Subject: Arc welding robot arm for our small-parts cells

We build MIG/MAG welding cells for makers of brackets and light frames. We need a six-axis welding robot arm of our own, complete with pedestal, wire feeder, spool holder and torch. We expect to build 400 a year. The cabinet and power source are ours already: 220 V three-phase drives, and 350 A at 60% duty.

The arm must reach 1,447 mm from its base axis to the wrist centre and carry 6 kg, with up to 12 N m about the last bending axis. It should turn at least 140° either way at the base, and turn the torch at least 300° either way. We want 150°/s on the three main axes, 250°/s at the wrist, and ±0.1 mm repeatability.

The foot may take 500 x 500 mm of floor, on four M20 anchors set in a 350 mm square. To reach over our clamps, the shoulder should be at least 900 mm up. Keep the total under 300 kg with a full spool. The wire is 1.2 mm, on 15 kg spools (270 x 100 mm, 52 mm bore). Tools locate on a 62 mm h7 spigot, with eight M4 on 56 mm and a 4 mm pin at 28 mm radius.

The cells are indoors, with spatter and grinding dust. The arm must suit ISO 10218-1, and a torch collision must stop it through both stop channels. Our fitters must be able to change the torch cable without opening a gear housing.

Works cost should stay under €9,000 without cabinet and source. We are a general machinery builder with machining, welding, sheet-metal and assembly shops. We buy from foundries, forges, die casters, extruders, gear cutters, plastics and rubber moulders, and print bureaux.

## Design

**What loads the arm**

Three things load this arm: its own weight at full stretch, hard braking, and a torch cable that must survive every wrist turn. I take 2.5 g as the shock case. That gives 6 x 9.81 x 2.5 = 147 N, say 150, at the flange and about 390 N at a full 16 kg spool.

The reach is 150 mm of shoulder offset, 590 mm of lower arm, and a forearm whose wrist centre lies 675 mm ahead of J3 and 210 mm above it: 150 + 590 + √(675² + 210²) = 1,447 mm.

**Where the wire, feeder and torch cable go**

A torch cable outside the wrist would wrap round it within one turn. I lead it through a hollow J4, let it arch beside the forearm, and plug it into a swivel inside a hollow J6. The swivel stays still while the flange turns, so J6 never twists the cable.

The feeder sits over the elbow, which keeps the torch cable short. The spool could sit there too, but 16 kg at 590 mm adds 16 x 9.81 x 0.59 = 93 N m to J2. I estimate J2's static load at 462 N m and its drive gives 526, so the spool goes on the turret and a 1.9 m conduit feeds the wire across.

**One-sided arm and forearm**

A parallel link would keep the elbow motor low, but it adds pivots and limits how far the elbow folds. I use one slim lower arm and put the J3 motor in the elbow barrel. A forked forearm would hold the wrist on both sides, but it would close in the torch cable. A single beam leaves one side free. The price is an 82 mm offset from the J5 reducer's seat to the tool axis: 150 N x 0.082 m = 12 N m more tilt on its bearing in the shock case.

**Six drives against their loads**

- J1: a 1.5 kW motor and a hollow cycloidal reducer, 115:1 with its first gear pair, give 440 N m rated and 1,200 peak. I estimate the stretched arm at 60 kg m², so 175°/s takes at least 3.05 x 60 / 1,200 = 0.15 s. The reducer's own bearing carries the turret.
- J2: the same motor through 129:1 gives 4.8 x 129 x 0.85 = 526 N m. The reducer is rated at 784.
- J3: the reducer limits this axis to 167 N m. At 12 N m the payload's centre lies 204 mm ahead of J5, so it asks 6 x 9.81 x 0.90 = 53 N m here, and I estimate the arm's own weight at about 100.
- J4: a 400 W motor, a 24 to 40 tooth belt and a 50:1 hollow strain wave unit give 50 N m. The tool asks 12, plus the bent wrist and the beam's small out-of-balance.
- J5: a flat 100 W motor, a 2:1 belt and a 50:1 unit give 16 N m. The tool asks 12 and the wrist itself about 2.5.
- J6: a second 100 W motor drives through belt, bevels and spur gears, 3 x 2 x 80/17 = 28:1, for 7.5 N m.

**A hollow J6 in a 109 mm head**

A strain wave unit is the obvious choice for J6. But the J4 unit, with a bore of only 41 mm, is already 147 mm across, and the flange needs a 44 mm bore. So plain gears turn J6, and their play has to be removed.

The 80-tooth gear is split. Six springs of 25 N at 32.5 mm radius turn its halves apart with 4.9 N m, against both flanks of the pinion; above that torque the springs give. The shimmed bevels keep 0.03 mm of play at 15 mm radius. Through 80/17 that is 1.5 arcmin at the flange, or 0.04 mm at a wire tip 84 mm off the axis.

**Castings, sheet and mouldings at 400 a year**

The cost aim rules out milling the housings from solid. Eight pieces are sand castings, with 1.5° as the usual draft and about 3 mm of stock on machined faces. Most have closed rooms that need sand cores, and 400 a year would hardly pay for dies.

Base, turret and lower arm are ductile iron, which is over twice as stiff as aluminium in the same slim section. From the elbow outward everything cast is A356, because that weight hangs on J2 and J3.

Brackets, the feeder case and its cover are laser-cut and bent steel. The hood and cable drum are moulded ABS with 2.5 mm walls and 1° of draft. The spool guard is vacuum formed, which needs only one raised tool. The cable guide is printed nylon. Shafts, gears and flanges are turned, and hobbed where they have teeth.

The pedestal is two laser-cut plates joined by four sawn square tubes. Its top is milled after welding, so that weld distortion doesn't reach the base.

**Feeding the wire**

Two geared rolls drive the wire. Each pressure spring gives 87 N, and the arm's levers of 54 and 18 mm turn that into 260 N on the wire. Rolls and motor are at welding voltage, so they sit on a laminate plate, and bushes insulate the case. Laminate also separates the torch from the flange.

**Cables through moving joints**

Six cables pass the J1 sleeve, bore 43 mm. They are clamped above and below it with 1.25 m of cable between, so 165° of turn is about 130° a metre. The wrist's two leads lie in free coils in the drum behind J4, which wind half a turn tighter or looser. The 70 mm² welding cable carries 350/70 = 5 A/mm². Its hose hangs in loops across J2 and J3.

**Bought parts**

Servos with brakes, reducers, belts, bevels, bearings, seals, connectors, torch, collision mount, feed motor and spool hub are bought.

**Assembly and service**

The J1 reducer is screwed under the turret, and its output is bolted from below the base's deck. Then come the J1 motor, J2 drive, lower arm, elbow, J4 drive, forearm with wrist, and last the torch, feeder and spool.

The torch cable has a 24 mm plug at each end, and the guide and the grommet behind it have 26 mm bores. The cable comes out whole once the torch is drawn off and two set screws are loosened. Grease plugs are reached from outside or behind flat covers. Each axis has zero notches for a 6 mm gauge blade.

**Check against the brief**

- Reach 1,447 mm: met.
- 6 kg and 12 N m: to be tested. On estimated masses J2 uses 462 of 526 N m, J3 about 153 of 167 and J5 about 14.5 of 16. The torch cable's pull isn't in J5's sum and must be measured.
- Base turn 140°: met, ±165°. Torch turn 300°: met, ±360°.
- Speeds: to be tested. The drives are laid out for 175, 175 and 185°/s, then 330, 360 and 600. The motors' power and torque put their rated speed near 3,000 rpm, and J1 to J5 then run above it, J2 at 3,760 rpm and J5 at 6,000. The supplier must confirm this.
- Repeatability ±0.1 mm: to be tested. I expect about ±0.08, but the joints' play and wind-up still have to be summed.
- Floor space: met, 420 mm square of the 500 allowed, with 22 mm holes on the 350 mm anchor square.
- Shoulder height: met, 515 + 490 = 1,005 mm against 900.
- Mass: estimated at 250 kg against 300, to be weighed.
- Spool, wire and tool flange: met, 270 x 100 mm with 52 mm bore, rolls for 1.2 mm, and a 62 mm h7 spigot with eight M4 on 56 mm and a 4 mm pin at 28 mm radius.
- 220 V drives: met, all six servos are 220 V.
- 350 A at 60%: torch and connectors are rated for the current; heating is to be tested.
- Dust and spatter: shaft seals, gaskets and covers are provided; to be tested.
- ISO 10218-1: J1 to J3 have mechanical stops, and each brake has its own pair of wires so that it can be freed alone. At full speed J1's stop must take at least 60 x 3.05²/2 = 279 J, and the motor's rotor adds to that; the strength of all three stops must be worked out before release. Assessment with the cabinet is to come.
- Collision stop: two separate loops run to the cabinet; to be tested.
- Cable change: met, no gear housing is opened.
- €9,000: not costed, and open until bought parts, castings and shop hours are priced. Sand castings, bent sheet, the formed guard and the shared motor types serve it.

Weak spots still open:

- Folded far back (J2 behind -55° with J3 beyond -90°), the feeder and hood would hit the J1 motor, so the controller must bar that corner.
- The J3 encoder passes the spool bracket by only about 6 mm. The tolerances between them must be added up, and the bracket moved out if they eat the gap.
- The welding hose's loop at the elbow has no support and will hang beside it. It needs a hanger, which isn't in the model yet.
- J5 motion also turns J6's drive, which the controller must make up for.

design.py (build123d, millimetres) builds the pieces and their assembly, and ends with product, the parts list, where each made piece names the folder of its shop programs. Its other words: bodies: what moves as one, the first standing still; joins: how the copies of a body hold; joints: a tree, each at 0 in the pose drawn; couples: gears, screws, belts and cables; cables: drawn only; order: each copy with the way it comes from, and how far; show: about six seconds of the product at work; stands: false if it is held, hung or bolted down; mounted: what a wall, door or bench holds; yearly: how many are made in a year; spec: the ratings, loads, sizes and flows of such a product; drives: what moves each axis; tools: tool points with their payload. Part 1 of 6:

FILE: design.py
"""Six-axis hollow-wrist MIG/MAG welding arm, 1,447 mm reach, 6 kg, with pedestal, wire feeder, spool holder and torch.

Each link has its own frame: x forward, y to the robot's left, z up when the lower arm stands upright and the forearm lies level.
Castings and sheet pieces are drawn in their link's frame, round and bought pieces about their own z axis.
"""

import math
from bisect import bisect
from dataclasses import dataclass
from functools import cache
from itertools import accumulate
from itertools import product as product_of
from typing import NamedTuple

from build123d import *


# ---------------------------------------------------------------- patterns, planes and screws

CENTRE = ((0, 0),)
PITCH = {3: 0.5, 4: 0.7, 5: 0.8, 6: 1, 8: 1.25, 10: 1.5, 12: 1.75, 16: 2}
CLEARANCE = {3: 3.4, 4: 4.5, 5: 5.5, 6: 6.6, 8: 9, 10: 11, 12: 13.5, 16: 18}
COUNTERBORE = {3: 6, 4: 8, 5: 10, 6: 11, 8: 15, 10: 18, 12: 20, 16: 28}
CAP_HEAD = {3: (5.5, 2.5), 4: (7, 3), 5: (8.5, 4), 6: (10, 5), 8: (13, 6), 10: (16, 8), 12: (18, 10), 16: (24, 14)}  # head, key
BUTTON_HEAD = {3: (5.7, 2), 4: (7.6, 2.5), 5: (9.5, 3)}
NUTS = {12: (18, 10.8), 16: (24, 14.8)}  # across flats, height
KEYS = {2: (1.2, 1), 3: (1.8, 1.4), 4: (2.5, 1.8), 5: (3, 2.3), 6: (3.5, 2.8)}  # DIN 6885, by width: depth in the shaft and in the hub
CLINCH = {4: (5.4, 7.9, 2), 6: (8.7, 11, 4)}  # self-clinching nuts: hole, outside, height
WAYS = {"+X": (1, 0, 0), "-X": (-1, 0, 0), "+Y": (0, 1, 0), "-Y": (0, -1, 0), "+Z": (0, 0, 1), "-Z": (0, 0, -1)}


def facing(way, x=0, y=0, z=0):
    """The plane through a point that looks along an axis. Its first coordinate is x, or y if it looks along x."""
    return Plane((x, y, z), x_dir=(0, 1, 0) if "X" in way else (1, 0, 0), z_dir=WAYS[way])


def flipped(plane):
    return Plane(plane.origin, x_dir=plane.x_dir, z_dir=-plane.z_dir)


def moved(plane, u=0, v=0, turn=0):
    """The plane shifted along its own axes, then turned about its normal."""
    return Plane(plane.location * Pos(u, v) * Rot(0, 0, turn))


def polar(radius, angle):
    return radius * math.cos(math.radians(angle)), radius * math.sin(math.radians(angle))


def ring(pcd, count, start=None):
    """A bolt circle, by default symmetric about the first axis with no hole on it."""
    start = 180 / count if start is None else start
    return tuple(polar(pcd / 2, start + 360 * k / count) for k in range(count))


def grid(us, vs):
    return tuple(product_of(us, vs))


def corners(u, v):
    return grid((-u, u), (-v, v))


@dataclass(eq=False)
class Bolts:
    """Like screws whose heads bear on the plane seat and which clamp grip mm of metal; body is what they move with.

    Cap screws are of class 12.9. Every screw, set screw and nut is fitted with medium threadlocker.
    """

    size: str
    body: str
    seat: Plane
    at: tuple
    grip: float

    def __post_init__(self):
        self.d, self.length = map(int, self.size.split(" M")[1].split("x"))
        self.first = 1 + sum(len(other.at) for other in ALL_BOLTS if other.size == self.size)
        ALL_BOLTS.append(self)

    @property
    def mouth(self):
        """The face in which the threads start."""
        return self.seat.offset(-self.grip)


ALL_BOLTS = []


class Key(NamedTuple):
    """A parallel key, DIN 6885 A, on the +x side of a shaft of diameter d, with its middle at z."""

    d: int
    width: int
    length: int
    z: float

    @property
    def floor(self):
        return facing("+X", x=self.d / 2 - KEYS[self.width][0], z=self.z)

    @property
    def circles(self):
        return [(0, way * (self.length - self.width) / 2, self.width / 2) for way in (-1, 1)]


# ---------------------------------------------------------------- axes

SHOULDER_X, SHOULDER_Z = 150, 490  # J2, from J1 and from the mounting face
LOWER_ARM = 590  # J2 to J3
FOREARM_Z = 210  # J3 to the J4 axis
WRIST_X = 675  # J3 to the wrist centre, along the forearm
FLANGE_X = 150  # wrist centre to the tool flange
POSE = {"J1": -115, "J2": -1, "J3": 40, "J4": 45, "J5": 48, "J6": 0}
RANGE = {"J1": (-165, 165), "J2": (-75, 135), "J3": (-170, 83), "J4": (-180, 180), "J5": (-130, 130), "J6": (-360, 360)}
DRAFT, MOULD_DRAFT = 1.5, 1
SHEET, SHEET_BEND = 2, 2  # thickness and inner radius of the bent pieces
STOCK = 3  # machining allowance on castings
EDGE_BREAK = 0.5  # chamfer on the cut edges that a hand meets
SLIP = 0.04  # a spigot is this much smaller than its H7 bore
NIP = 0.1  # a clamp ring stands so far off its seat, so that it bears on the bearing
OVERSIZE, PLUG_OVERSIZE = 0.3, 0.9  # of a lip seal or cable bush, and of a sealing plug, over its hole
GASKET, GASKET_SET = 1, 0.8  # as cut, and as squeezed
GRIP = 0.6  # a bore that grips a cable is so much smaller than the cable
FACE_SEAL = {2: (2.1, 1.5), 3: (4, 2.3)}  # O-ring cord: width of its seat from the ring's bore, depth
NOTCH = 6  # at the zero of each axis a gauge blade of this thickness slides into a notch in both its links

# ---------------------------------------------------------------- bought drive units, catalogue sizes


class Servo(NamedTuple):
    """An AC servo: square flange, spigot (d, height), keyed shaft (d, length), and where flange, stator, brake and encoder end."""

    name: str
    frame: int
    body: int
    pcd: int
    screw: int
    spigot: tuple
    shaft: tuple
    key: int
    ends: tuple
    cap: int
    grams: int

    @property
    def o_ring(self):
        """Bore and cord of the O-ring under the flange, where the motor closes a grease room."""
        return self.spigot[0] + 2, 2

    @property
    def large(self):
        """The large motors have round sockets, and a collar and an end thread on the shaft."""
        return self.frame > 100


class Cycloid(NamedTuple):
    """A two-stage cycloidal reducer. Lengths run from the seat of its flange: spigot behind it; flange, body and output before it."""

    name: str
    ratio: float
    flange: tuple
    spigot: tuple
    body: tuple
    output: tuple
    bore: int
    case_bolts: tuple
    output_bolts: tuple
    grams: int


class StrainWave(NamedTuple):
    """A hollow strain wave unit with its own crossed roller bearing, measured like a Cycloid."""

    name: str
    ratio: int
    flange: tuple
    spigot: tuple
    output: tuple
    shaft: tuple
    bore: int
    case_bolts: tuple
    output_bolts: tuple
    input_bolts: tuple
    grams: int


MAIN_MOTOR = Servo("AC servo motor 130 frame, 220 V 1.5 kW 4.8 N m 6 A, 24 V brake 8 N m, absolute encoder, thermal protector", 130, 126, 145, 8, (110, 5), (22, 42), 6, (14, 108, 148, 180), 104, 8500)
ELBOW_MOTOR = Servo("AC servo motor 110 frame, 220 V 0.75 kW 2.4 N m 4 A, 24 V brake 4 N m, absolute encoder, thermal protector", 110, 96, 130, 8, (95, 5), (19, 40), 6, (12, 84, 118, 150), 80, 4300)
ROLL_MOTOR = Servo("AC servo motor 60 frame, 220 V 400 W 1.27 N m 2.8 A, 24 V brake 1.5 N m, absolute encoder, thermal protector", 60, 60, 70, 4, (50, 3), (14, 30), 5, (7, 68, 98, 119), 54, 1500)
WRIST_MOTOR = Servo("AC servo motor 60 frame flat, 220 V 100 W 0.32 N m 1.1 A, 24 V brake 0.5 N m, absolute encoder, thermal protector", 60, 60, 70, 4, (50, 3), (8, 25), 3, (6, 38, 60, 77), 50, 780)
# bolts: (circle, count, thread)
J1_REDUCER = Cycloid("cycloidal reducer 50C, hollow, 32.54 to 1, 490 N m, with centre gear", 32.54, (222, 22), (182, 18), (188, 52), (176, 62), 57, (208, 8, 10), (140, 9, 10), 14600)
J2_REDUCER = Cycloid("cycloidal reducer 80N, 129 to 1, 784 N m, with input gear", 129, (189, 24), (160, 20), (158, 45), (140, 54), 25, (175, 16, 8), (80, 9, 12), 9300)
J3_REDUCER = Cycloid("cycloidal reducer 20E, 121 to 1, 167 N m, with input gear", 121, (145, 20), (124, 15), (122, 36), (105, 44), 21, (135, 12, 6), (56, 6, 10), 4700)
J4_REDUCER = StrainWave("strain wave reducer, size 32 flat, with hollow shaft 41, 50 to 1, 53 N m", 50, (147, 11), (115, 32.5), (97, 25), (54, 39.5), 41, (132, 12, 5), (72, 8, 5), (47.5, 6, 3), 3100)
J5_REDUCER = StrainWave("strain wave reducer, size 17 short, with hollow shaft 19, 50 to 1, 16 N m", 50, (84, 7), (64, 22), (54, 15), (32, 29), 19, (74, 8, 3), (40, 6, 3), (25.5, 6, 3), 800)


class Belt(NamedTuple):
    """A toothed belt, 9 wide: pitch, its own teeth, and the teeth of the driven and of the motor's pulley."""

    pitch: int
    teeth: int
    driven: int
    driver: int

    def radius(self, teeth):
        return teeth * self.pitch / (2 * math.pi)

    @property
    def centres(self):
        rest = (self.teeth - (self.driven + self.driver) / 2) * self.pitch
        return (rest + math.sqrt(rest**2 - 8 * (self.radius(self.driven) - self.radius(self.driver)) ** 2)) / 4

    @property
    def ratio(self):
        return self.driven / self.driver

    @property
    def driver_turn(self):
        """With an odd number of teeth on the belt, the motor's pulley stands half a pitch on."""
        return self.teeth % 2 * 180 / self.driver


class Lug(NamedTuple):
    """A tube terminal: hole, width and thickness of its palm; its length; outside, bore and length of its barrel."""

    hole: float
    width: float
    thick: float
    length: float
    barrel: tuple


class Socket(NamedTuple):
    """A heavy-duty connector's housing: its place on the plate, flange with gasket, cut-out, and screw holes from its middle."""

    at: tuple
    flange: tuple
    cut: tuple
    holes: tuple


class Connector(NamedTuple):
    """A round panel connector: its place, fine thread, body, and its nut across flats and high."""

    at: tuple
    thread: int
    body: int
    nut: tuple


class Clip(NamedTuple):
    """A rubber-lined steel P-clip, with legs so long that a straight driver passes its loop: bore when screwed shut, width, and from the bore's middle to the screw."""

    bore: int
    width: int
    reach: int


class Lead(NamedTuple):
    """A lead to the wrist: diameter; angles of its inlet in the drum and of its groove in the guide; its coil (radius, pitch, turns); its place in the lead bush."""

    d: float
    inlet: int
    groove: int
    coil: tuple
    bush: float

    @property
    def in_guide(self):
        return polar((CABLE_GUIDE_D - self.d) / 2, self.groove)


EARTH_LUG, WELD_LUG = Lug(4.3, 8, 1.5, 18, (4.2, 2.6, 7)), Lug(8.4, 22, 3.2, 55, (14.5, 11.5, 20))
LOCK_WASHER = 0.5  # pressed flat on the earth lug
LUG_WASHER = (8.4, 18, 2)  # conical, pressed flat on a welding lug
LUG_GRIP = WELD_LUG.thick + LUG_WASHER[2]
BELT_WIDTH, PULLEY_FACE, PULLEY_RIM, PULLEY_COLLAR = 9, 10.3, 1.2, 2.5
BELT_FORM = {3: (0.38, 0.8, 1.9, 0.35, 0.25), 5: (0.57, 1.1, 3.2, 0.6, 0.43)}  # HTD: pitch line over the pulley, back, groove d, groove centre under the rim, tip radius
J4_BELT, J5_BELT, J6_BELT = Belt(5, 65, 40, 24), Belt(3, 180, 40, 20), Belt(3, 145, 60, 20)
J1_MODULE, J1_PINION_TEETH, J1_GEAR_TEETH = 2, 22, 78
J6_PINION_TEETH, J6_GEAR_TEETH, BEVEL_TEETH = 17, 80, (15, 30)  # module 1
FEED_PINION_TEETH, FEED_GEAR_TEETH = 20, 36  # module 1
BACKLASH = 0.06  # times the module, off each wheel
BEVEL_PLAY = 0.03  # what is left in J6's shimmed bevel pair: 1.5 arcmin at the flange

# ---------------------------------------------------------------- pedestal

PEDESTAL_HEIGHT, PLATE = 515, 20
TOP_THICK = PLATE - 2  # milled flat after welding
FLOOR_PLATE, TOP_PLATE = 420, 380
LEG, LEG_WALL, LEG_CORNER = 80, 4, 8
LEG_AT = corners(75, 75)
LEG_LENGTH = PEDESTAL_HEIGHT - PLATE - TOP_THICK
ANCHOR_AT, ANCHOR_HOLE, VENT = corners(175, 175), 22, 6.6

# ---------------------------------------------------------------- base

BASE_R, BASE_HEIGHT, BASE_WALL = 179, 250, 7
FOOT, FOOT_THICK, LUG_START = 185, 22, 98
DECK_Z, DECK_UNDER = 191, 176  # the J1 output is bolted to this deck
CEILING_Z, CUP_Z = DECK_Z - 12, DECK_Z - 3  # round its boss
BOX_X, BOX_HALF, BOX_HEIGHT, BOX_FLOOR = -250, 95, 172, 8  # connector box at the rear, closed below where it overhangs the pedestal
WINDOW_Z, WINDOW = 87, (146, 110)
DOWEL, DOWEL_AT = 12, ((168, 168), (-168, -168))
# The arm is craned by four eye bolts DIN 580 M10 in its lugs, on slings 1.5 m long: without its spool, and with J2 at -45 and J3 at 70, where it hangs level.
EYE_THREAD, EYE_SEAT, EYE_AT = 10, 26, corners(118, 168)  # the eye bolts come out once it stands
SLEEVE_D, SLEEVE_BORE, SLEEVE_COLLAR, SLEEVE_RING = 50, 43, (69, 5), (61, 3)  # collar: diameter, height; O-ring: bore, cord
J1_SEAL = (SLEEVE_D, 65, 8)
STOP_D, STOP_DEPTH, STOP_HEAD, STOP_SLEEVE = 20, 24, (26, 3), (32, 24)  # stop pins of J1 and J2; head and sleeve: diameter, height
J1_STOP = facing("+Z", x=-210, z=BASE_HEIGHT)
DRAIN_ANGLE, DRAIN_R, DRAIN_D, DRAIN_RING = 100, 74, 8, (10, 2)  # J1's old grease leaves at the reducer's foot, between two output bolts
DRAIN_Z, DRAIN_RIB, DRAIN_PLUG = 177, (20, 166), (12, 1.5, 10)  # and by a gallery in a rib (width, underside) to a plug (thread, pitch, length)
DRAIN_AT = polar(DRAIN_R, DRAIN_ANGLE)
HOSE_D, HARNESS_D, CLIP_FOOT, CLIP_SQUEEZE = 20, 14, 2, 1
BUNDLE = {  # the cables through J1: place in the bundle, diameter
    "J1 power": (-14, 5, 9), "J1 signal": (-16.5, -3, 6), "J2 power": (3, 15, 9), "J2 signal": (-6, 15, 6), "harness": (12.5, 2, HARNESS_D), "hose": (-2, -9, HOSE_D),
}
BUNDLE_CLIP, INSERT_SLIT = Clip(45, 15, 30), 1.5  # each of its two clamps squeezes a slit rubber insert with a hole for every cable
LOOP_R, LOOP_Z = 112, CEILING_Z - CLIP_FOOT - BUNDLE_CLIP.bore / 2  # they are clamped under the deck, where their slack loop starts
LOOP_CLAMP = moved(facing("-Z", y=-LOOP_R - BUNDLE_CLIP.reach, z=CEILING_Z), turn=90)
J1_LOOP = (  # angle, radius, height
    (-90, LOOP_R, LOOP_Z), (-42, 121, 137), (-3, 134, 95), (34, 136, 54), (74, 136, 32), (116, 136, 26),
    (157, 136, 26), (198, 136, 26), (239, 135, 26), (282, 108, 36), (323, 50, 86), (360, 0, DECK_UNDER - 10),
)
PANEL_SIZE, PANEL_THICK = (178, 148), 5
PANEL = facing("-X", x=BOX_X - PANEL_THICK, z=WINDOW_Z)  # second coordinate: down
POWER_SOCKET, SIGNAL_SOCKET = Socket((-48, -32), (80, 43), (48, 35), (35, 16)), Socket((41.5, -32), (93, 43), (60, 35), (41.5, 16))  # sizes 6B and 10B
SOCKET_FOOT, SOCKET_TAIL, SOCKET_LENGTH = 5.5, 18, 22  # a heavy socket's flange; a round one's thread and body
WELD_SOCKET_AT, GAS_INLET_AT, EARTH_AT = (-42, 33), (-58, 2), (-26, -4)
WELD_SOCKET, WELD_SPIGOT, WELD_KEY = (36, 8), 28, (4, 16.5)  # size 35-70: insulating halves across, and the rear one long; spigot; its key wide and out
WELD_STUD = (16, 31)  # thread and length
WELD_SOCKET_BACK = flipped(moved(PANEL, *WELD_SOCKET_AT))
BOARD_AT, BOARD, BOARD_THICK, BOARD_LIFT = (22, 24), (76, 46), 1.6, 10
BOARD_HOLES = corners(33, 18)
BATTERY = facing("-X", x=BOX_X - PANEL_THICK, y=22, z=WINDOW_Z - 24)

FOOT_BOLTS = Bolts("ISO4762 M16x60", "base", facing("+Z", z=FOOT_THICK), corners(150, 150), FOOT_THICK + TOP_THICK)
FOOT_SIDE_BOLTS = Bolts("ISO4762 M12x55", "base", FOOT_BOLTS.seat, corners(165, 115), FOOT_BOLTS.grip)
J1_OUTPUT_BOLTS = Bolts("ISO4762 M10x30", "base", facing("-Z", z=DECK_UNDER), ring(*J1_REDUCER.output_bolts[:2], 0), DECK_Z - DECK_UNDER)
LOOP_CLAMP_SCREW = Bolts("ISO4762 M6x10", "base", LOOP_CLAMP.offset(CLIP_FOOT), CENTRE, CLIP_FOOT)
PANEL_SCREWS = Bolts("ISO7380 M5x12", "base", PANEL, grid((-80, 80), (-64, 0, 64)), PANEL_THICK)
SOCKET_SCREWS = Bolts("ISO4762 M4x10", "base", PANEL.offset(SOCKET_FOOT), tuple((s.at[0] + u, s.at[1] + v) for s in (POWER_SOCKET, SIGNAL_SOCKET) for u, v in corners(*s.holes)), SOCKET_FOOT)
SOCKET_LUG_BOLT = Bolts("ISO4762 M8x16", "base", WELD_SOCKET_BACK.offset(WELD_STUD[1] + LUG_GRIP), CENTRE, LUG_GRIP)
EARTH_SCREW = Bolts("ISO7380 M4x6", "base", flipped(moved(PANEL, *EARTH_AT)).offset(PANEL_THICK + EARTH_LUG.thick + LOCK_WASHER), CENTRE, EARTH_LUG.thick + LOCK_WASHER)
BOARD_SCREWS = Bolts("ISO7380 M3x6", "base", moved(flipped(PANEL), BOARD_AT[0], -BOARD_AT[1]).offset(BOARD_LIFT + BOARD_THICK), BOARD_HOLES, BOARD_THICK)
BATTERY_SCREWS = Bolts("ISO7380 M3x6", "base", BATTERY.offset(3), grid((-41, 41), (0,)), 3)

# ---------------------------------------------------------------- turret

TURRET_R, TURRET_Z, RIM_Z = 175, 253, 280
PLATFORM_R, PLATFORM_Z = 189, 295
J1_SEAT = facing("-Z", z=TURRET_Z)
J1_CENTRES = J1_MODULE * (J1_PINION_TEETH + J1_GEAR_TEETH) / 2
J1_MOTOR_Z, J1_TEETH_Z, J1_FACE = 320, 276, 16
J1_MOTOR = moved(facing("-Z", x=-J1_CENTRES, z=J1_MOTOR_Z), turn=180)
J1_PINION_ROOM = 30  # radius
J1_BEARING, J1_BEARING_Z = (60, 78, 10), 297  # carries the top of the centre gear
J1_LUG_R, J1_LUG_HALF = 218, 29
SHOULDER_R, SHOULDER_EDGE = 102, 8  # its milled faces run out on the cast round
J2_SEAT = facing("-Y", SHOULDER_X, -55, SHOULDER_Z)
J2_MOTOR = moved(facing("-Y", SHOULDER_X, 10, SHOULDER_Z), turn=-90)
J2_STOP_R, J2_STOP_ANGLE = 121, 172  # from upright
J2_STOP = moved(J2_SEAT.offset(43), *polar(J2_STOP_R, 90 - J2_STOP_ANGLE), -J2_STOP_ANGLE)  # first coordinate: the way of the knock
J1_PLUG_FACE, J1_PLUGS = facing("+Z", z=306), grid((0,), (-62, 62))  # grease inlet and vent, on the motor's side of each reducer
J2_PLUGS, J3_PLUGS = grid((0,), (-74, 74)), grid((0,), (-64, 64))
BUNDLE_Z = 350  # the cables are clamped again where they leave the J1 sleeve
BUNDLE_CLAMP = facing("+X", x=-BUNDLE_CLIP.bore / 2 - CLIP_FOOT, z=BUNDLE_Z)

J1_CASE_BOLTS = Bolts("ISO4762 M10x40", "turret", J1_SEAT.offset(J1_REDUCER.flange[1]), ring(*J1_REDUCER.case_bolts[:2]), J1_REDUCER.flange[1])
J2_CASE_BOLTS = Bolts("ISO4762 M8x40", "turret", J2_SEAT.offset(J2_REDUCER.flange[1]), ring(*J2_REDUCER.case_bolts[:2]), J2_REDUCER.flange[1])
J1_MOTOR_BOLTS = Bolts("ISO4762 M8x25", "turret", flipped(J1_MOTOR).offset(MAIN_MOTOR.ends[0]), ring(MAIN_MOTOR.pcd, 4)[::3], MAIN_MOTOR.ends[0])
J1_BRACKET_BOLTS = Bolts("ISO4762 M8x25", "turret", J1_MOTOR_BOLTS.seat.offset(SHEET), ring(MAIN_MOTOR.pcd, 4)[1:3], MAIN_MOTOR.ends[0] + SHEET)
CLAMP_SCREW = Bolts("ISO4762 M6x10", "turret", BUNDLE_CLAMP.offset(CLIP_FOOT), ((BUNDLE_CLIP.reach, 0),), CLIP_FOOT)
J2_MOTOR_BOLTS = Bolts("ISO4762 M8x25", "turret", flipped(J2_MOTOR).offset(MAIN_MOTOR.ends[0]), ring(MAIN_MOTOR.pcd, 4), MAIN_MOTOR.ends[0])
J1_PINION_END, J1_WASHER = J1_MOTOR_Z - J1_TEETH_Z + 1, 3  # from the motor's flange
J2_PINION_END, J3_PINION_END = 86, 96
J1_PINION_SCREW = Bolts("ISO4762 M6x16", "J1 rotor", J1_MOTOR.offset(J1_PINION_END + J1_WASHER), CENTRE, J1_PINION_END + J1_WASHER - MAIN_MOTOR.shaft[1])
J2_PINION_SCREW = Bolts("ISO4762 M6x55", "J2 rotor", J2_MOTOR.offset(J2_PINION_END), CENTRE, J2_PINION_END - MAIN_MOTOR.shaft[1])

# ---------------------------------------------------------------- lower arm

ARM_INNER, ARM_MID, ARM_WALL = -105, -136, 8
ARM_ROWS = [  # along, across from, to, outer face, inner face
    (z, -half, half, outer, ARM_INNER - 1.5, (9, 5), ARM_MID)
    for z, half, outer in ((-78, 78, -178), (8, 78, -178), (60, 62, -179), (120, 49, -180), (220, 44, -179), (420, 42, -177), (500, 44, -170), (560, 54, -162), (586, 57, -160), (647, 57, -160))
]
HUB_PILOT, HUB_FLANGE = 4, 17
J2_HUB, J3_HUB = facing("+Y", y=ARM_INNER), facing("+Y", y=ARM_INNER, z=LOWER_ARM)
HUB_DRAINS, HUB_RING = [flipped(hub).offset(HUB_PILOT + HUB_FLANGE) for hub in (J2_HUB, J3_HUB)], (30, 2)  # grease outlets of J2 and J3, behind the covers
J2_COVER, J3_COVER = facing("-Y", y=-181), facing("-Y", y=-163, z=LOWER_ARM)
J2_OPENING, J3_OPENING, COVER_LAND, COVER_THICK = 104, 76, 12, 2
CORE_HOLE_AT, CORE_HOLE = grid((0,), (-212, -426)), 40  # plugged holes in the inner face
CORE_HOLE_FACE = facing("+Y", y=ARM_INNER - 2.5)
GROMMET_HOLE, GROMMET_WALL = 30, 6
ARM_GROMMETS = (facing("-Y", y=-181, z=125), facing("-Y", y=-175, z=490))
CLIP_FACE, CLIP_AT = facing("-Y", y=-181), grid((-20,), (195, 425))
HOSE_CLIP = Clip(HOSE_D - CLIP_SQUEEZE, 12, 17)
J2_HORN_ANGLE = -95  # meets the stop when the arm leans back

J2_OUTPUT_BOLTS = Bolts("ISO4762 M12x35", "lower arm", flipped(J2_HUB).offset(HUB_PILOT + HUB_FLANGE), ring(*J2_REDUCER.output_bolts[:2], 0), HUB_FLANGE)
J3_OUTPUT_BOLTS = Bolts("ISO4762 M10x30", "lower arm", flipped(J3_HUB).offset(HUB_PILOT + HUB_FLANGE), ring(*J3_REDUCER.output_bolts[:2], 0), HUB_FLANGE)
J2_COVER_SCREWS = Bolts("ISO7380 M4x8", "lower arm", J2_COVER.offset(COVER_THICK), ring(J2_OPENING + COVER_LAND, 4), COVER_THICK)
J3_COVER_SCREWS = Bolts("ISO7380 M4x8", "lower arm", J3_COVER.offset(COVER_THICK), ring(J3_OPENING + COVER_LAND, 4), COVER_THICK)
CLIP_SCREWS = Bolts("ISO7380 M5x10", "lower arm", CLIP_FACE.offset(CLIP_FOOT), CLIP_AT, CLIP_FOOT)

# ---------------------------------------------------------------- elbow

BARREL_R, BARREL_Y = 81, (-101, 63)
WEB_HALF, WEB_WALL = 52, 7
SHELF_Z, SHELF_X, SHELF_HALF, SHELF_THICK = 107, (-88, 205), BARREL_Y[1], 14
NOSE_X, NOSE_UNDER = 262, 54
J3_SEAT = facing("-Y", y=-65)
J3_MOTOR = moved(facing("-Y", y=15), turn=0)
J3_RECESS = 148
BUFFER_D, BUFFER_LENGTH = 24, 26
J3_BUFFER_FACE, J3_BUFFERS = facing("-Y", y=-99), (polar(102, 28), polar(102, 64))
WEB_GROMMET, SHELF_GROMMET = facing("-Y", 146, -WEB_HALF - 1, 62), facing("+Z", x=112, z=SHELF_Z)
J4_REAR, J4_SEAT_X, J4_FRONT = NOSE_X, 325, 338
J4_R, J4_MOTOR_ANGLE = 90, 42  # the motor lies this far above the left side
J4_AXIS = moved(facing("+X", z=FOREARM_Z), turn=J4_MOTOR_ANGLE)  # first coordinate: toward the motor
J4_SEAT = J4_AXIS.offset(J4_SEAT_X)
J4_PLATE_THICK, J4_BELT_X = 6, 277
J4_MOTOR = moved(J4_AXIS.offset(J4_REAR - J4_PLATE_THICK), J4_BELT.centres)
J4_MOTOR_BODY = moved(J4_MOTOR, turn=90)  # its sockets look up and to the right
BELT_WINDOW, BELT_WINDOW_AT = 10, ((45, 34),)  # the J4 belt is seen and its tension measured here
J4_BACK = flipped(J4_AXIS.offset(J4_REAR))
DRUM_D, DRUM_LENGTH, DRUM_WALL, DRUM_MOUTH = 96, 92, 2.5, 48
DRUM_INLET_X, DRUM_INLET_D = 188, 16  # a hole for each of the wrist's leads
POWER_LEAD, SIGNAL_LEAD = Lead(7, 148, 65, (35, 8, 4.125), 3.3), Lead(5.5, 111, 105, (26.5, 6.2, 5.25), -3.9)
WRIST_LEADS = (POWER_LEAD, SIGNAL_LEAD)
BRACKET_X, BRACKET_Y = 138, (-62, 30)
PLUG_FACE = facing("+X", x=BRACKET_X + SHEET)
WRIST_POWER, WRIST_SIGNAL = Connector((-42, 274), 23, 26, (27, 3)), Connector((-14, 280), 12, 15, (14, 2))  # no two take the same plug
J4_POWER, J4_SIGNAL = Connector((13, 274), 17, 19, (21, 3)), Connector((4, 302), 12, 15, (14, 2))
CONNECTORS = (WRIST_POWER, WRIST_SIGNAL, J4_POWER, J4_SIGNAL)
TORCH_WAY, TORCH_HOLE = moved(PLUG_FACE, 0, FOREARM_Z), 36
HOOD_Y, HOOD_Z, HOOD_X, HOOD_WALL = (-72, 100), (232, 324), (114, 150), 2.5
HOOD_FILLET = HOOD_WALL / 2  # in the corners between its walls

J3_CASE_BOLTS = Bolts("ISO4762 M6x35", "elbow", J3_SEAT.offset(J3_REDUCER.flange[1]), ring(*J3_REDUCER.case_bolts[:2]), J3_REDUCER.flange[1])
J3_MOTOR_BOLTS = Bolts("ISO4762 M8x25", "elbow", flipped(J3_MOTOR).offset(ELBOW_MOTOR.ends[0]), ring(ELBOW_MOTOR.pcd, 4), ELBOW_MOTOR.ends[0])
J3_PINION_SCREW = Bolts("ISO4762 M6x70", "J3 rotor", J3_MOTOR.offset(J3_PINION_END), CENTRE, J3_PINION_END - ELBOW_MOTOR.shaft[1])
J3_BUFFER_BOLTS = Bolts("ISO4762 M10x30", "elbow", J3_BUFFER_FACE.offset(14), J3_BUFFERS, 14)
NOSE_BOLTS = Bolts("ISO4762 M10x40", "elbow", facing("+X", x=NOSE_X + 22), grid((-32, 32), (69, 93)), 22)
NOSE_DOWEL, NOSE_DOWELS = 8, grid((-12, 12), (81,))
DOWEL_SLOT = (NOSE_DOWEL + 0.02, 0.5)  # the second dowel only clocks the J4 housing, in a slot that points at the first: width, play each way
J4_CASE_BOLTS = Bolts("ISO4762 M5x20", "elbow", J4_SEAT.offset(J4_REDUCER.flange[1]), ring(*J4_REDUCER.case_bolts[:2]), J4_REDUCER.flange[1])
J4_PULLEY_THICK = 14
J4_PULLEY = flipped(J4_SEAT).offset(J4_REDUCER.shaft[1])
J4_PULLEY_SCREWS = Bolts("ISO4762 M3x20", "J4 input", J4_PULLEY.offset(J4_PULLEY_THICK), ring(*J4_REDUCER.input_bolts[:2], 0), J4_PULLEY_THICK)
J4_PLATE_SCREWS = Bolts("ISO4762 M5x16", "elbow", J4_BACK.offset(J4_PLATE_THICK), tuple(polar(67, a) for a in (-150, -90, -45, 45, 90, 150)), J4_PLATE_THICK)
J4_MOTOR_SCREWS = Bolts("ISO4762 M4x12", "elbow", flipped(J4_MOTOR).offset(ROLL_MOTOR.ends[0]), ring(ROLL_MOTOR.pcd, 4), ROLL_MOTOR.ends[0])
DRUM_SCREWS = Bolts("ISO4762 M4x8", "elbow", J4_BACK.offset(J4_PLATE_THICK + 3.5), ring(110, 3, 68), 3.5)
BRACKET_SCREWS = Bolts("ISO4762 M5x12", "elbow", facing("+Z", z=SHELF_Z + SHEET), grid((BRACKET_X + 18,), (-48, 20)), SHEET)
HOOD_SCREWS = Bolts("ISO7380 M4x8", "elbow", facing("-X", x=BRACKET_X - 4), grid((-30, 58), (-304,)), 4)

# ---------------------------------------------------------------- forearm

J4_OUTPUT_X = J4_SEAT_X + J4_REDUCER.output[1]
ROOT_X, ROOT_THICK, ROOT_D, ROOT_PILOT = J4_OUTPUT_X + 14, 14, 132, 56
J4_SLEEVE, J4_SLEEVE_LENGTH, J4_COLLAR_THICK = (40, 37, 48), 110, 3  # outside, bore, collar
CABLE_GUIDE_D, CABLE_GUIDE_REAR, CABLE_GUIDE_WALL = 36.5, 160, 1.5  # keeps the torch cable and the wrist's leads apart, in the sleeve and the drum
TORCH_BORE, TORCH_DROP = 26, 3.5  # the guide's way for the torch cable and its plugs, which lies so far under the axis
BEAM_HALF, BEAM_WALL, DECK_Y = 45, 5, -106
BEAM_ROWS = [  # along, inner face; the outer side is cut off at the deck
    (x, -135, inner, -BEAM_HALF, BEAM_HALF, 5, 0)
    for x, inner in ((ROOT_X + 2, 36), (400, 35), (440, 20), (480, 1), (520, -13), (555, -19), (577, -41), (602, -66), (626, -73), (WRIST_X + BEAM_HALF, -73))
]
THROAT_X, THROAT_FLOOR = 478, -19  # where the torch cable leaves the J4 axis
BAY_X, BAY_HALF, BAY_LEDGE = (392, 596), 31, 8  # opening for the wrist motors
J5_BOSS_D, J5_BOSS_Y = 96, -71
J5_SEAT = facing("+Y", x=WRIST_X, y=-82)
DECK = facing("-Y", y=DECK_Y)
J5_MOTOR, J6_MOTOR = moved(DECK, WRIST_X - J5_BELT.centres), moved(DECK, WRIST_X - J6_BELT.centres)
J5_MOTOR_BODY = moved(J5_MOTOR, turn=180)  # the two motors turn their sockets away from each other
J5_BELT_Y, J6_BELT_Y = -117, -131
SLIDE, SLIDE_THICK, SLIDE_SLOTS = (62, 80), 4, corners(12, 35)
COVER_Y, COVER_HALF, COVER_WALL = DECK_Y - GASKET_SET, 44.5, 4
COVER_X = (374, WRIST_X + COVER_HALF + 1)
COVER_EAR = (WRIST_X + 42, 0, 6)  # the front screw stands in an ear, so that its raw boss clears the J6 pulley by 3
REBATE_X, REBATE_HALF, REBATE_DEPTH = (416, 553), SLIDE[1] / 2 + 1.2, 8.5  # the cover's walls are milled beside the slides and their screws
COVER_ROWS = [
    (x, -COVER_HALF, COVER_HALF, -COVER_Y - STOCK, top, 4.5, -COVER_Y - STOCK)
    for x, top in ((COVER_X[0], 124), (408, 127), (440, 136), (480, 140), (510, 144), (600, 146), (660, 151), (COVER_X[1], 151))
]
LEAD_WAY, LEAD_HOLE = facing("-Y", 404, THROAT_FLOOR - BEAM_WALL, 12), 18  # the wrist's leads pass the floor of the throat

J4_OUTPUT_BOLTS = Bolts("ISO4762 M5x16", "forearm", facing("+X", x=J4_OUTPUT_X + 8), ring(*J4_REDUCER.output_bolts[:2]), 8)
ROOT_BOLTS = Bolts("ISO4762 M8x25", "forearm", facing("+X", x=ROOT_X + ROOT_THICK), tuple(polar(56, s * a) for s in (1, -1) for a in (72, 90, 108)), ROOT_THICK)
J5_CASE_BOLTS = Bolts("ISO4762 M3x14", "forearm", J5_SEAT.offset(J5_REDUCER.flange[1]), ring(*J5_REDUCER.case_bolts[:2]), J5_REDUCER.flange[1])
J5_PULLEY_THICK = 12
J5_PULLEY = flipped(J5_SEAT).offset(J5_REDUCER.shaft[1])
J5_PULLEY_SCREWS = Bolts("ISO4762 M3x12", "J5 input", J5_PULLEY.offset(8), ring(*J5_REDUCER.input_bolts[:2], 0), 8)
J5_MOTOR_SCREWS = Bolts("ISO4762 M4x10", "forearm", flipped(J5_MOTOR).offset(WRIST_MOTOR.ends[0]), ring(WRIST_MOTOR.pcd, 4), WRIST_MOTOR.ends[0])
J6_MOTOR_SCREWS = Bolts("ISO4762 M4x10", "forearm", flipped(J6_MOTOR).offset(WRIST_MOTOR.ends[0]), ring(WRIST_MOTOR.pcd, 4), WRIST_MOTOR.ends[0])
J5_SLIDE_SCREWS = Bolts("ISO4762 M4x10", "forearm", J5_MOTOR.offset(SLIDE_THICK), SLIDE_SLOTS, SLIDE_THICK)
J6_SLIDE_SCREWS = Bolts("ISO4762 M4x10", "forearm", J6_MOTOR.offset(SLIDE_THICK), SLIDE_SLOTS, SLIDE_THICK)
COVER_SCREWS = Bolts("ISO4762 M4x16", "forearm", DECK.offset(9), (*grid((404, 568, 632), (-37, 37)), COVER_EAR[:2]), 9)

# ---------------------------------------------------------------- wrist

J5_OUTPUT_Y = J5_SEAT.origin.Y + J5_REDUCER.output[1]
WRIST_HUB, WRIST_PILOT, WRIST_FLOOR = facing("-Y", y=J5_OUTPUT_Y - 2), 2, J5_OUTPUT_Y + 6
WRIST_ROWS = [(x, -67, -33, -half, half, 5, 0) for x, half in ((-36, 36), (4, 36), (50, 33), (90, 32), (129, 30))]
OVAL_FACE, OVAL = facing("+Y", y=-30), [(0, 0, 33), (52, 0, 22)]
BEVEL_POCKET = 52
HEAD_D, HEAD_X, CAP_THICK, CAP_PILOT = 109, (88, 132), 12, 2
HEAD_FACE = facing("+X", x=HEAD_X[1])
FLANGE_BORE, FLANGE_SPIGOT, FLANGE_TRACK = 44, (62, 6), 70  # standard hollow flange: bore 44, spigot 62 h7, 8 x M4 on 56, pin 4 H7
FLANGE_PIN = (polar(28, 0),)
J6_BEARING, J6_SEAL = (60, 90, 13), (FLANGE_TRACK, 85, 7)
J6_GEAR_X = HEAD_X[1] + CAP_PILOT - J6_BEARING[2]  # its front face
J6_GEAR_THICK, J6_FACE, J6_GEAR_PILOT, GEAR_ROOM = 10, 7, 2, (84, 96)  # room: diameter, floor
# The J6 gear is a scissor gear: six springs of 25 N turn a ring on its hub against the pinion's other flanks, with 4.9 N m
SPLIT_HUB, SPLIT_FACE, RETAINER = 57, 5, (66, 1.5)  # the ring's bore and thickness; its retainer: outside, thickness
SPLIT_TURN = math.degrees(2 * BACKLASH / J6_GEAR_TEETH)  # the springs turn the halves so far either way
GEAR_SPRING = (0.8, 4, 6, 10, 8.8)  # wire, outside, active coils, free length, fitted length
GEAR_SPRING_R, GEAR_SPRING_ANGLES, SPRING_POCKET = 32.5, range(0, 360, 60), (6.4, 2.1, 1.5)  # pocket in each half: width, depth, corner
J6_CENTRES = (J6_PINION_TEETH + J6_GEAR_TEETH) / 2
PINION_AXIS = facing("+X", y=-J6_CENTRES)
PINION_BEARING, PINION_BEARINGS_X = (10, 22, 6), (27, 87)
PINION_END_X, PINION_TEETH_X = 11, (103, 119)
CROSS_BEARING, CROSS_BEARINGS_Y, CROSS_END_Y = (10, 19, 5), (-75, -106), -145
TUBE = (43, 39, 66, 3)  # outside, bore, flange, flange thickness
SPACER_D, SPACER_SCREW_X, WRIST_PLUG_X = PINION_BEARING[1] - 0.06, 40, -33
SPACER_X, SPACER_GROOVE = (PINION_BEARINGS_X[0] + PINION_BEARING[2], PINION_BEARINGS_X[1]), (20, 2.5)  # groove for the screw's dog point: root, width
SHOULDER_D = (13, 20)  # on which a pinion bearing's inner and outer ring lie
SHAFT_SPACER_BORE = PINION_BEARING[0] + 0.2
TUBE_RING, TUBE_RING_X = (43, 2), -21  # O-ring between flange and tube, from the flange
SHIM, END_WASHER = 0.5, (4.3, 12, 1)  # the shims behind the bevels are chosen at assembly, in steps of 0.05
BEVEL_HUBS = ((8, 12, -CROSS_BEARINGS_Y[0] - J6_CENTRES - SHIM), (10, 16, PINION_BEARINGS_X[0] - SHIM))  # bore, hub, back face from the apex
BEVEL_KEY = Key(BEVEL_HUBS[1][0], 3, 10, 19)  # in the bevel gear
BEVEL_PILOT, BEVEL_FLOOR = 4, -17  # the pinion's bore ends behind its teeth, and only a pilot hole runs on under them
SPRING_PIN = (2.5, 12, 0.5, 0.3)  # across the pinion's soft hub and the shaft: diameter, length, wall, slot
BEVEL_PIN = facing("+X", x=BEVEL_HUBS[0][1] / 2, z=-21.7)
PULLEY_KEY = Key(CROSS_BEARING[0], 3, 10, J6_BELT_Y + J6_CENTRES - 2)
BEVEL_SEAT = PINION_END_X - 0.5  # where the end washer bears in the bevel gear
SET_SCREW, FLAT = 4, 0.5  # thread of the set screws, and depth of the flat on the feed shaft

J5_OUTPUT_BOLTS = Bolts("ISO4762 M3x10", "wrist", facing("+Y", y=WRIST_FLOOR), ring(*J5_REDUCER.output_bolts[:2]), WRIST_FLOOR - J5_OUTPUT_Y)
OVAL_SCREWS = Bolts("ISO7380 M3x8", "wrist", OVAL_FACE.offset(GASKET_SET + COVER_THICK), ((0, -29.5), (0, 29.5), (56, -14), (56, 14)), GASKET_SET + COVER_THICK)
CAP_SCREWS = Bolts("ISO4762 M4x16", "wrist", HEAD_FACE.offset(7.5), ring(99, 8), 7.5)
TUBE_SCREWS = Bolts("ISO7380 M3x8", "wrist", facing("+X", x=GEAR_ROOM[1] + TUBE[3]), ring(53, 4), TUBE[3])
J6_GEAR_STACK = J6_GEAR_THICK + SPLIT_FACE + NIP + RETAINER[1]
J6_GEAR_SCREWS = Bolts("ISO4762 M3x20", "flange", facing("-X", x=J6_GEAR_X - FLANGE_X - J6_GEAR_STACK), ring(51, 6), J6_GEAR_STACK - J6_GEAR_PILOT)
BEVEL_SCREW = Bolts("ISO7380 M4x10", "J6 pinion", flipped(PINION_AXIS.offset(BEVEL_SEAT - END_WASHER[2])), CENTRE, PINION_END_X - BEVEL_SEAT + END_WASHER[2])

# ---------------------------------------------------------------- torch

INSULATOR_D, INSULATOR_THICK = 80, 12
MOUNT_SPIGOT, MOUNT_PIN = (44, 3), (polar(35, 180),)  # these centre and clock the torch on the insulator
SWIVEL_D, SWIVEL_X = 33, (80, FLANGE_X + INSULATOR_THICK + 58)  # from the wrist centre
CABLE_PLUG, PLUG_NOSE, PLUG_GROOVE = (24, 32), (20, 22), (18, 4.4, -8)  # both ends of the torch cable: sleeve and nose, across and long; groove: root, width, place
SWIVEL_SOCKET_X = SWIVEL_X[0] + CABLE_PLUG[1] - 2  # the front plug's sleeve lies in the swivel
SLIP_RINGS_X = range(200, 216, 4)  # four tracks on the swivel carry the collision loops into the turning mount
MOUNT_LEAD = (Vector(0, SWIVEL_D / 2 + 1, 44), Vector(0, 22, 88))  # in the mount, from the tracks' brushes to its contacts
MOUNT_D, MOUNT_END = 60, 168  # collision mount, from the flange
MOUNT_CLAMP = (-75, 64)  # the sunk clamp screw in its body: angle, height
NECK_D, NECK_STRAIGHT, NECK_RADIUS, NECK_ANGLE, NECK_END = 18, 66, 70, 35, 36
NOZZLE_LENGTH = 76
TORCH_TURN = 80  # the neck's bend, about the flange's axis

INSULATOR_SCREWS = Bolts("ISO4762 M4x12", "flange", facing("+X", x=6), ring(56, 8), 6)
MOUNT_SCREWS = Bolts("ISO4762 M4x16", "flange", facing("+X", x=INSULATOR_THICK + 8), ring(70, 4), 8)

# ---------------------------------------------------------------- wire feeder

FEEDER_X, FEEDER_Y, FEEDER_TOP, INSULATOR_PLATE = (-208, -2), (-92, 48), 298, 10
FEEDER_Z = SHELF_Z + INSULATOR_PLATE
FEEDER_MID = sum(FEEDER_X) / 2
WIRE_D, ROLL = 1.2, (22, 30, 10)  # standard feed roll: bore, outside, width
WIRE_UP, WIRE_OFF = 14.7, 18  # the wire runs so far above the rolls' axes, and before the drive plate
DRIVE_THICK = 12
COLLAR = (13, 24, 2.5)  # the insulating washers and bushes of the conduit's fittings: bore, outside, thickness
DRIVE = facing("+Y", FEEDER_MID, -WIRE_OFF, FOREARM_Z - WIRE_UP)  # face of the drive plate at the motor's axis; second coordinate: down
ROLL_X = (FEED_PINION_TEETH + FEED_GEAR_TEETH) / 2
IDLER = (8, 22, 7)
IDLER_UP = WIRE_UP + WIRE_D / 2 + IDLER[1] / 2
PIVOT, KNOB_X, ARM_THICK, ARM_TOP = (10, 46), 64, 11.8, 42  # from the motor's axis: sideways, up
BLOCK_X, BLOCK_SIDE, BLOCK_DEPTH, WIRE_WAY = (49, 79), 20, 28, 2.5
GUIDE_HALF, GUIDE_UP, GUIDE_DEPTH = 11, (11.7, 26), 22  # the guide between the rolls
WIRE_IN, WIRE_OUT = (facing(way, x=x, z=FOREARM_Z) for way, x in zip(("-X", "+X"), FEEDER_X))
OUTLET_D, OUTLET_FLANGE, TORCH_SLEEVE = 40, (62, 5), 80  # the torch connector: body, its insulating flange inside the wall, its length outside
TAIL_Y, TAIL_BOLT = (-9, 5), (-42, -24)  # its brass tail; the lug's bolt: up, and out from the wall
LOOP_SOCKET, LOOP_SOCKET_D = facing("-Z", -38, -18, -17), 12  # on an ear of its flange, behind the drive plate: the four poles of the collision loops
WELD_LEAD_WAY = (-72, 35)  # through the drive plate
SPRING = (1.6, 10, 6.5, 24, 19)  # wire, outside, active coils, free length, fitted length
FITTING_HOLE, FITTING_THREAD, FITTING_TAIL, FITTING_LENGTH = 16, 12, 19, 75
ROLL_PIN, PIVOT_PIN, INSERT = (8, 25), (8, 12), (6, 10)  # shoulder screws, M6 x 11, in steel inserts: inner and outer thread
FEED_FACE, FEED_SHAFT, FEED_SCREW_Z = 10, 10, 16
ROLL_Z, ROLL_BUSH, CIRCLIP = FEED_FACE + 1, (ROLL_PIN[0], 12, 12), (21, 1.2, 1.3)  # circlip DIN 471 22: its groove, its thickness, the groove's width
ROLL_KEY, ROLL_SPAN = Key(ROLL[0], 4, 8, ROLL_Z + ROLL[2] / 2), (0.1, ROLL_PIN[1] - 0.1)

FOOT_BUSH, FOOT_WASHER = (10, 8, 14, 2), (6.4, 12, 1.6)  # keep the feeder's bolts off its case; bush: shank and flange, across and long
LIP_Y, LIP_TOP = 40, 164
HINGE, HINGE_OPENS = facing("+X", FEEDER_MID, FEEDER_Y[0] - 3, FEEDER_TOP + 3), 110
LEAF, LEAF_HOLES = 1, (45, 18)  # a leaf's thickness; its holes along the pin, and from it
LATCH, LATCH_CUT = facing("+Y", -108, FEEDER_Y[1], 148), (18, 38)
HOSE_INLET = facing("+X", FEEDER_X[1], -66, 145)  # in the front wall, the one side that J3 doesn't carry past the lower arm
HOSE_END = Vector(-120, -68, 131)  # the hose's jacket ends under the feed motor
GLAND_THREAD, GLAND_NUT, GLAND_SADDLE, GLAND_LENGTH = (32, 1.5, 8), (36, 4), (7, 19), 31  # thread, pitch, length; across flats, height; from, to
GLAND_HEXAGON, GLAND_BEND, GLAND_ANGLE = 7, 65, 45  # its bend leads the hose out, clear of the plug bracket
GLAND_HEAD = Plane(Pos(-GLAND_BEND, 0, GLAND_HEXAGON) * Rot(0, -GLAND_ANGLE, 0) * Pos(GLAND_BEND, 0, 0))  # the bend's end, from which saddle and length count
GRILLE, GRILLE_SLOT, GRILLE_PITCH = facing("-X", FEEDER_X[0], -50, 174), 4, 6  # an oval vent, barred so that no finger reaches the live motor
GRILLE_WIDTHS = (12, 20, 22, 22, 22, 22, 22, 20, 12)
GAS_OUTLET, GAS_HOLE = facing("+X", FEEDER_X[1], -50, FOREARM_Z), 10
VALVE = facing("+X", FEEDER_X[0] + SHEET, -66, 240)
FEEDER_FLOOR, FOOT_LIFT = facing("+Z", z=FEEDER_Z + SHEET), FOOT_BUSH[3] + FOOT_WASHER[2]

FEEDER_BOLTS = Bolts("ISO4762 M6x25", "elbow", FEEDER_FLOOR.offset(FOOT_LIFT), ((-76, 26), (-22, 26), (-46, -52), (-22, -52)), INSULATOR_PLATE + SHEET + FOOT_LIFT)
DRIVE_SCREWS = Bolts("ISO4762 M5x25", "elbow", facing("-Z", y=DRIVE.origin.Y - DRIVE_THICK / 2, z=SHELF_Z), grid((-185, -148, -111), (0,)), INSULATOR_PLATE + SHEET)
FEED_MOTOR_SCREWS = Bolts("ISO4762 M4x12", "elbow", DRIVE.offset(-5), ring(38, 3, 90), DRIVE_THICK - 5)
BLOCK_SCREWS = Bolts("ISO4762 M4x20", "elbow", flipped(DRIVE).offset(DRIVE_THICK), grid((-73, -55, 55, 73), (WIRE_UP,)), DRIVE_THICK)
GUIDE_SCREWS = Bolts("ISO4762 M3x30", "elbow", DRIVE.offset(GUIDE_DEPTH), grid((-6, 6), (-21,)), GUIDE_DEPTH)
CONNECTOR_SCREWS = Bolts("ISO7380 M4x6", "elbow", WIRE_OUT, ring(52, 3, 0), SHEET)
FEEDER_LUG_BOLT = Bolts("ISO4762 M8x16", "elbow", moved(facing("+Y", FEEDER_X[1] + TAIL_BOLT[1], TAIL_Y[1] + LUG_GRIP, FOREARM_Z + TAIL_BOLT[0]), turn=180), CENTRE, LUG_GRIP)
IDLER_SCREWS = Bolts("ISO4762 M8x20", "elbow", DRIVE.offset(ARM_THICK + 1.6 + IDLER[2]), grid((-ROLL_X, ROLL_X), (-IDLER_UP,)), 1.6 + IDLER[2])
FIXED_LEAF_SCREWS = Bolts("ISO7380 M4x6", "elbow", facing("-Y", FEEDER_MID, FEEDER_Y[0] - LEAF, HINGE.origin.Z - LEAF_HOLES[1]), grid((-LEAF_HOLES[0], LEAF_HOLES[0]), (0,)), LEAF)
MOVING_LEAF_SCREWS = Bolts("ISO7380 M4x6", "feeder cover", facing("+Z", FEEDER_MID, HINGE.origin.Y + LEAF_HOLES[1], FEEDER_TOP + LEAF), FIXED_LEAF_SCREWS.at, LEAF)
VALVE_SCREWS = Bolts("ISO7380 M4x8", "elbow", flipped(VALVE).offset(SHEET), grid((-9, 9), (0,)), SHEET)

# ---------------------------------------------------------------- spool holder

SPOOL_D, SPOOL_WIDTH, SPOOL_BORE, SPOOL_CORE = 270, 100, 52, 76  # standard wire spool D270
SPOOL_BRACKET, SPOOL_BEND = 6, 8
SPOOL_RUN_OUT = 30  # the chamfer on the bracket's back ends this far above the bend
SPOOL = facing("+Y", -165, 168, 495)  # on the bracket's face; second coordinate: down; the J3 encoder's socket swings past behind the bracket
OUTLET_ANGLE, OUTLET_R, OUTLET_WIDTH, OUTLET_DEPTH = 43, (164, 256), 78, 90
OUTLET = moved(SPOOL, turn=180 + OUTLET_ANGLE)  # first coordinate: toward the outlet
GUARD_R, GUARD_DEPTH, GUARD_WALL = (151, 161), 116, 2  # radius at the floor and at the mouth
SPOOL_LIFT = 14  # bracket to the spool's flange
WIRE_LIFT = SPOOL_LIFT + SPOOL_WIDTH / 2
COIL_D = SPOOL_D - 20  # full
INLET_LENGTH, INLET_FLOOR = 24, FITTING_TAIL - SHEET - COLLAR[2] + 1  # the trumpet that gathers the wire
GUARD_WINDOW = (-70, -14, 33)  # passes the wire's tangent from the full and the empty coil: sideways from and to, half its width

SPOOL_BRACKET_BOLTS = Bolts("ISO4762 M8x16", "turret", facing("+Z", z=PLATFORM_Z + SPOOL_BRACKET), ((-132, 88), (-76, 88), (-108, 118), (-76, 118)), SPOOL_BRACKET)
SPINDLE_SCREWS = Bolts("ISO4762 M5x16", "turret", flipped(OUTLET).offset(SPOOL_BRACKET), ring(44, 4), SPOOL_BRACKET + GUARD_WALL)
OUTLET_SCREWS = Bolts("ISO7380 M4x10", "turret", flipped(OUTLET).offset(SPOOL_BRACKET), grid((OUTLET_R[1] - 28,), (-20, 20)), SPOOL_BRACKET)

CLINCHED = {CLAMP_SCREW: "Harness bracket", HOOD_SCREWS: "Plug bracket", FIXED_LEAF_SCREWS: "Feeder case", MOVING_LEAF_SCREWS: "Feeder cover", OUTLET_SCREWS: "Outlet box"}


BASE = Pos(0, 0, PEDESTAL_HEIGHT) * Rot(0, 0, -90)
TURRET = BASE * Rot(0, 0, POSE["J1"])
LOWER = TURRET * Pos(SHOULDER_X, 0, SHOULDER_Z) * Rot(0, POSE["J2"], 0)
ELBOW = LOWER * Pos(0, 0, LOWER_ARM) * Rot(0, POSE["J3"], 0)
FOREARM = ELBOW * Pos(0, 0, FOREARM_Z) * Rot(POSE["J4"], 0, 0)
WRIST = FOREARM * Pos(WRIST_X, 0, 0) * Rot(0, POSE["J5"], 0)
FLANGE = WRIST * Pos(FLANGE_X, 0, 0) * Rot(POSE["J6"], 0, 0)
FRAMES = {
    "base": BASE, "turret": TURRET, "lower arm": LOWER, "elbow": ELBOW, "forearm": FOREARM, "wrist": WRIST, "flange": FLANGE,
    "J1 rotor": TURRET, "J2 rotor": TURRET, "J3 rotor": ELBOW, "J4 input": ELBOW, "J5 input": FOREARM, "J6 pinion": WRIST, "feeder cover": ELBOW,
}

# ---------------------------------------------------------------- outlines


def wrapped(circles):
    """The closed path, counter-clockwise, that wraps circles (u, v, r); r is 0 at a sharp corner and negative in a hollow one.

    Gives for each circle the directions, in radians, of the points where the path meets it and leaves it.
    """
    normals = [math.atan2(b[1] - a[1], b[0] - a[0]) - math.acos((a[2] - b[2]) / math.dist(a[:2], b[:2])) for a, b in zip(circles, circles[1:] + circles[:1])]
    turns = []
    for (_, _, r), start, end in zip(circles, normals[-1:] + normals[:-1], normals):
        turns.append((start, start + math.copysign((math.copysign(1, r) * (end - start)) % math.tau, r)))
    return turns


def outline(circles):
    """The face inside that path; one circle alone is a disc."""
    if len(circles) == 1:
        return Face(Wire([Edge.make_circle(circles[0][2], Plane((*circles[0][:2], 0)))]))
    spots = [[(u + r * math.cos(a), v + r * math.sin(a)) for a in (start, (start + end) / 2, end)] for (u, v, r), (start, end) in zip(circles, wrapped(circles))]
    edges = []
    for (meet, mid, leave), following in zip(spots, spots[1:] + spots[:1]):
        if math.dist(meet, leave) > 1e-6:
            edges.append(Edge.make_three_point_arc(meet, mid, leave))
        if math.dist(leave, following[0]) > 1e-6:
            edges.append(Edge.make_line(leave, following[0]))
    return Face(Wire(edges))


def polygon(*points):
    """Circles for the polygon through points (u, v) or (u, v, corner radius), given either way round."""
    if sum(a[0] * b[1] - a[1] * b[0] for a, b in zip(points, points[1:] + points[:1])) < 0:
        points = points[::-1]
    circles = []
    for before, (u, v, *radius), after in zip(points[-1:] + points[:-1], points, points[1:] + points[:1]):
        a, b = (Vector(p[0] - u, p[1] - v).normalized() for p in (before, after))
        r = radius[0] if radius else 0
        centre = Vector(u, v) + (a + b) * (r / abs(a.cross(b).Z) if r else 0)
        circles.append((centre.X, centre.Y, math.copysign(r, b.cross(a).Z)))
    return circles


def box(u0, u1, v0, v1, r=0):
    return polygon((u0, v0, r), (u1, v0, r), (u1, v1, r), (u0, v1, r))


def panel(width, height, r=0, at=(0, 0)):
    return box(at[0] - width / 2, at[0] + width / 2, at[1] - height / 2, at[1] + height / 2, r)


def disc(d, at=(0, 0)):
    return [(*at, d / 2)]


def slot(at, d, play):
    return [(at[0] - play, at[1], d / 2), (at[0] + play, at[1], d / 2)]


def grown(circles, by):
    return [(u, v, r + by) for u, v, r in circles]
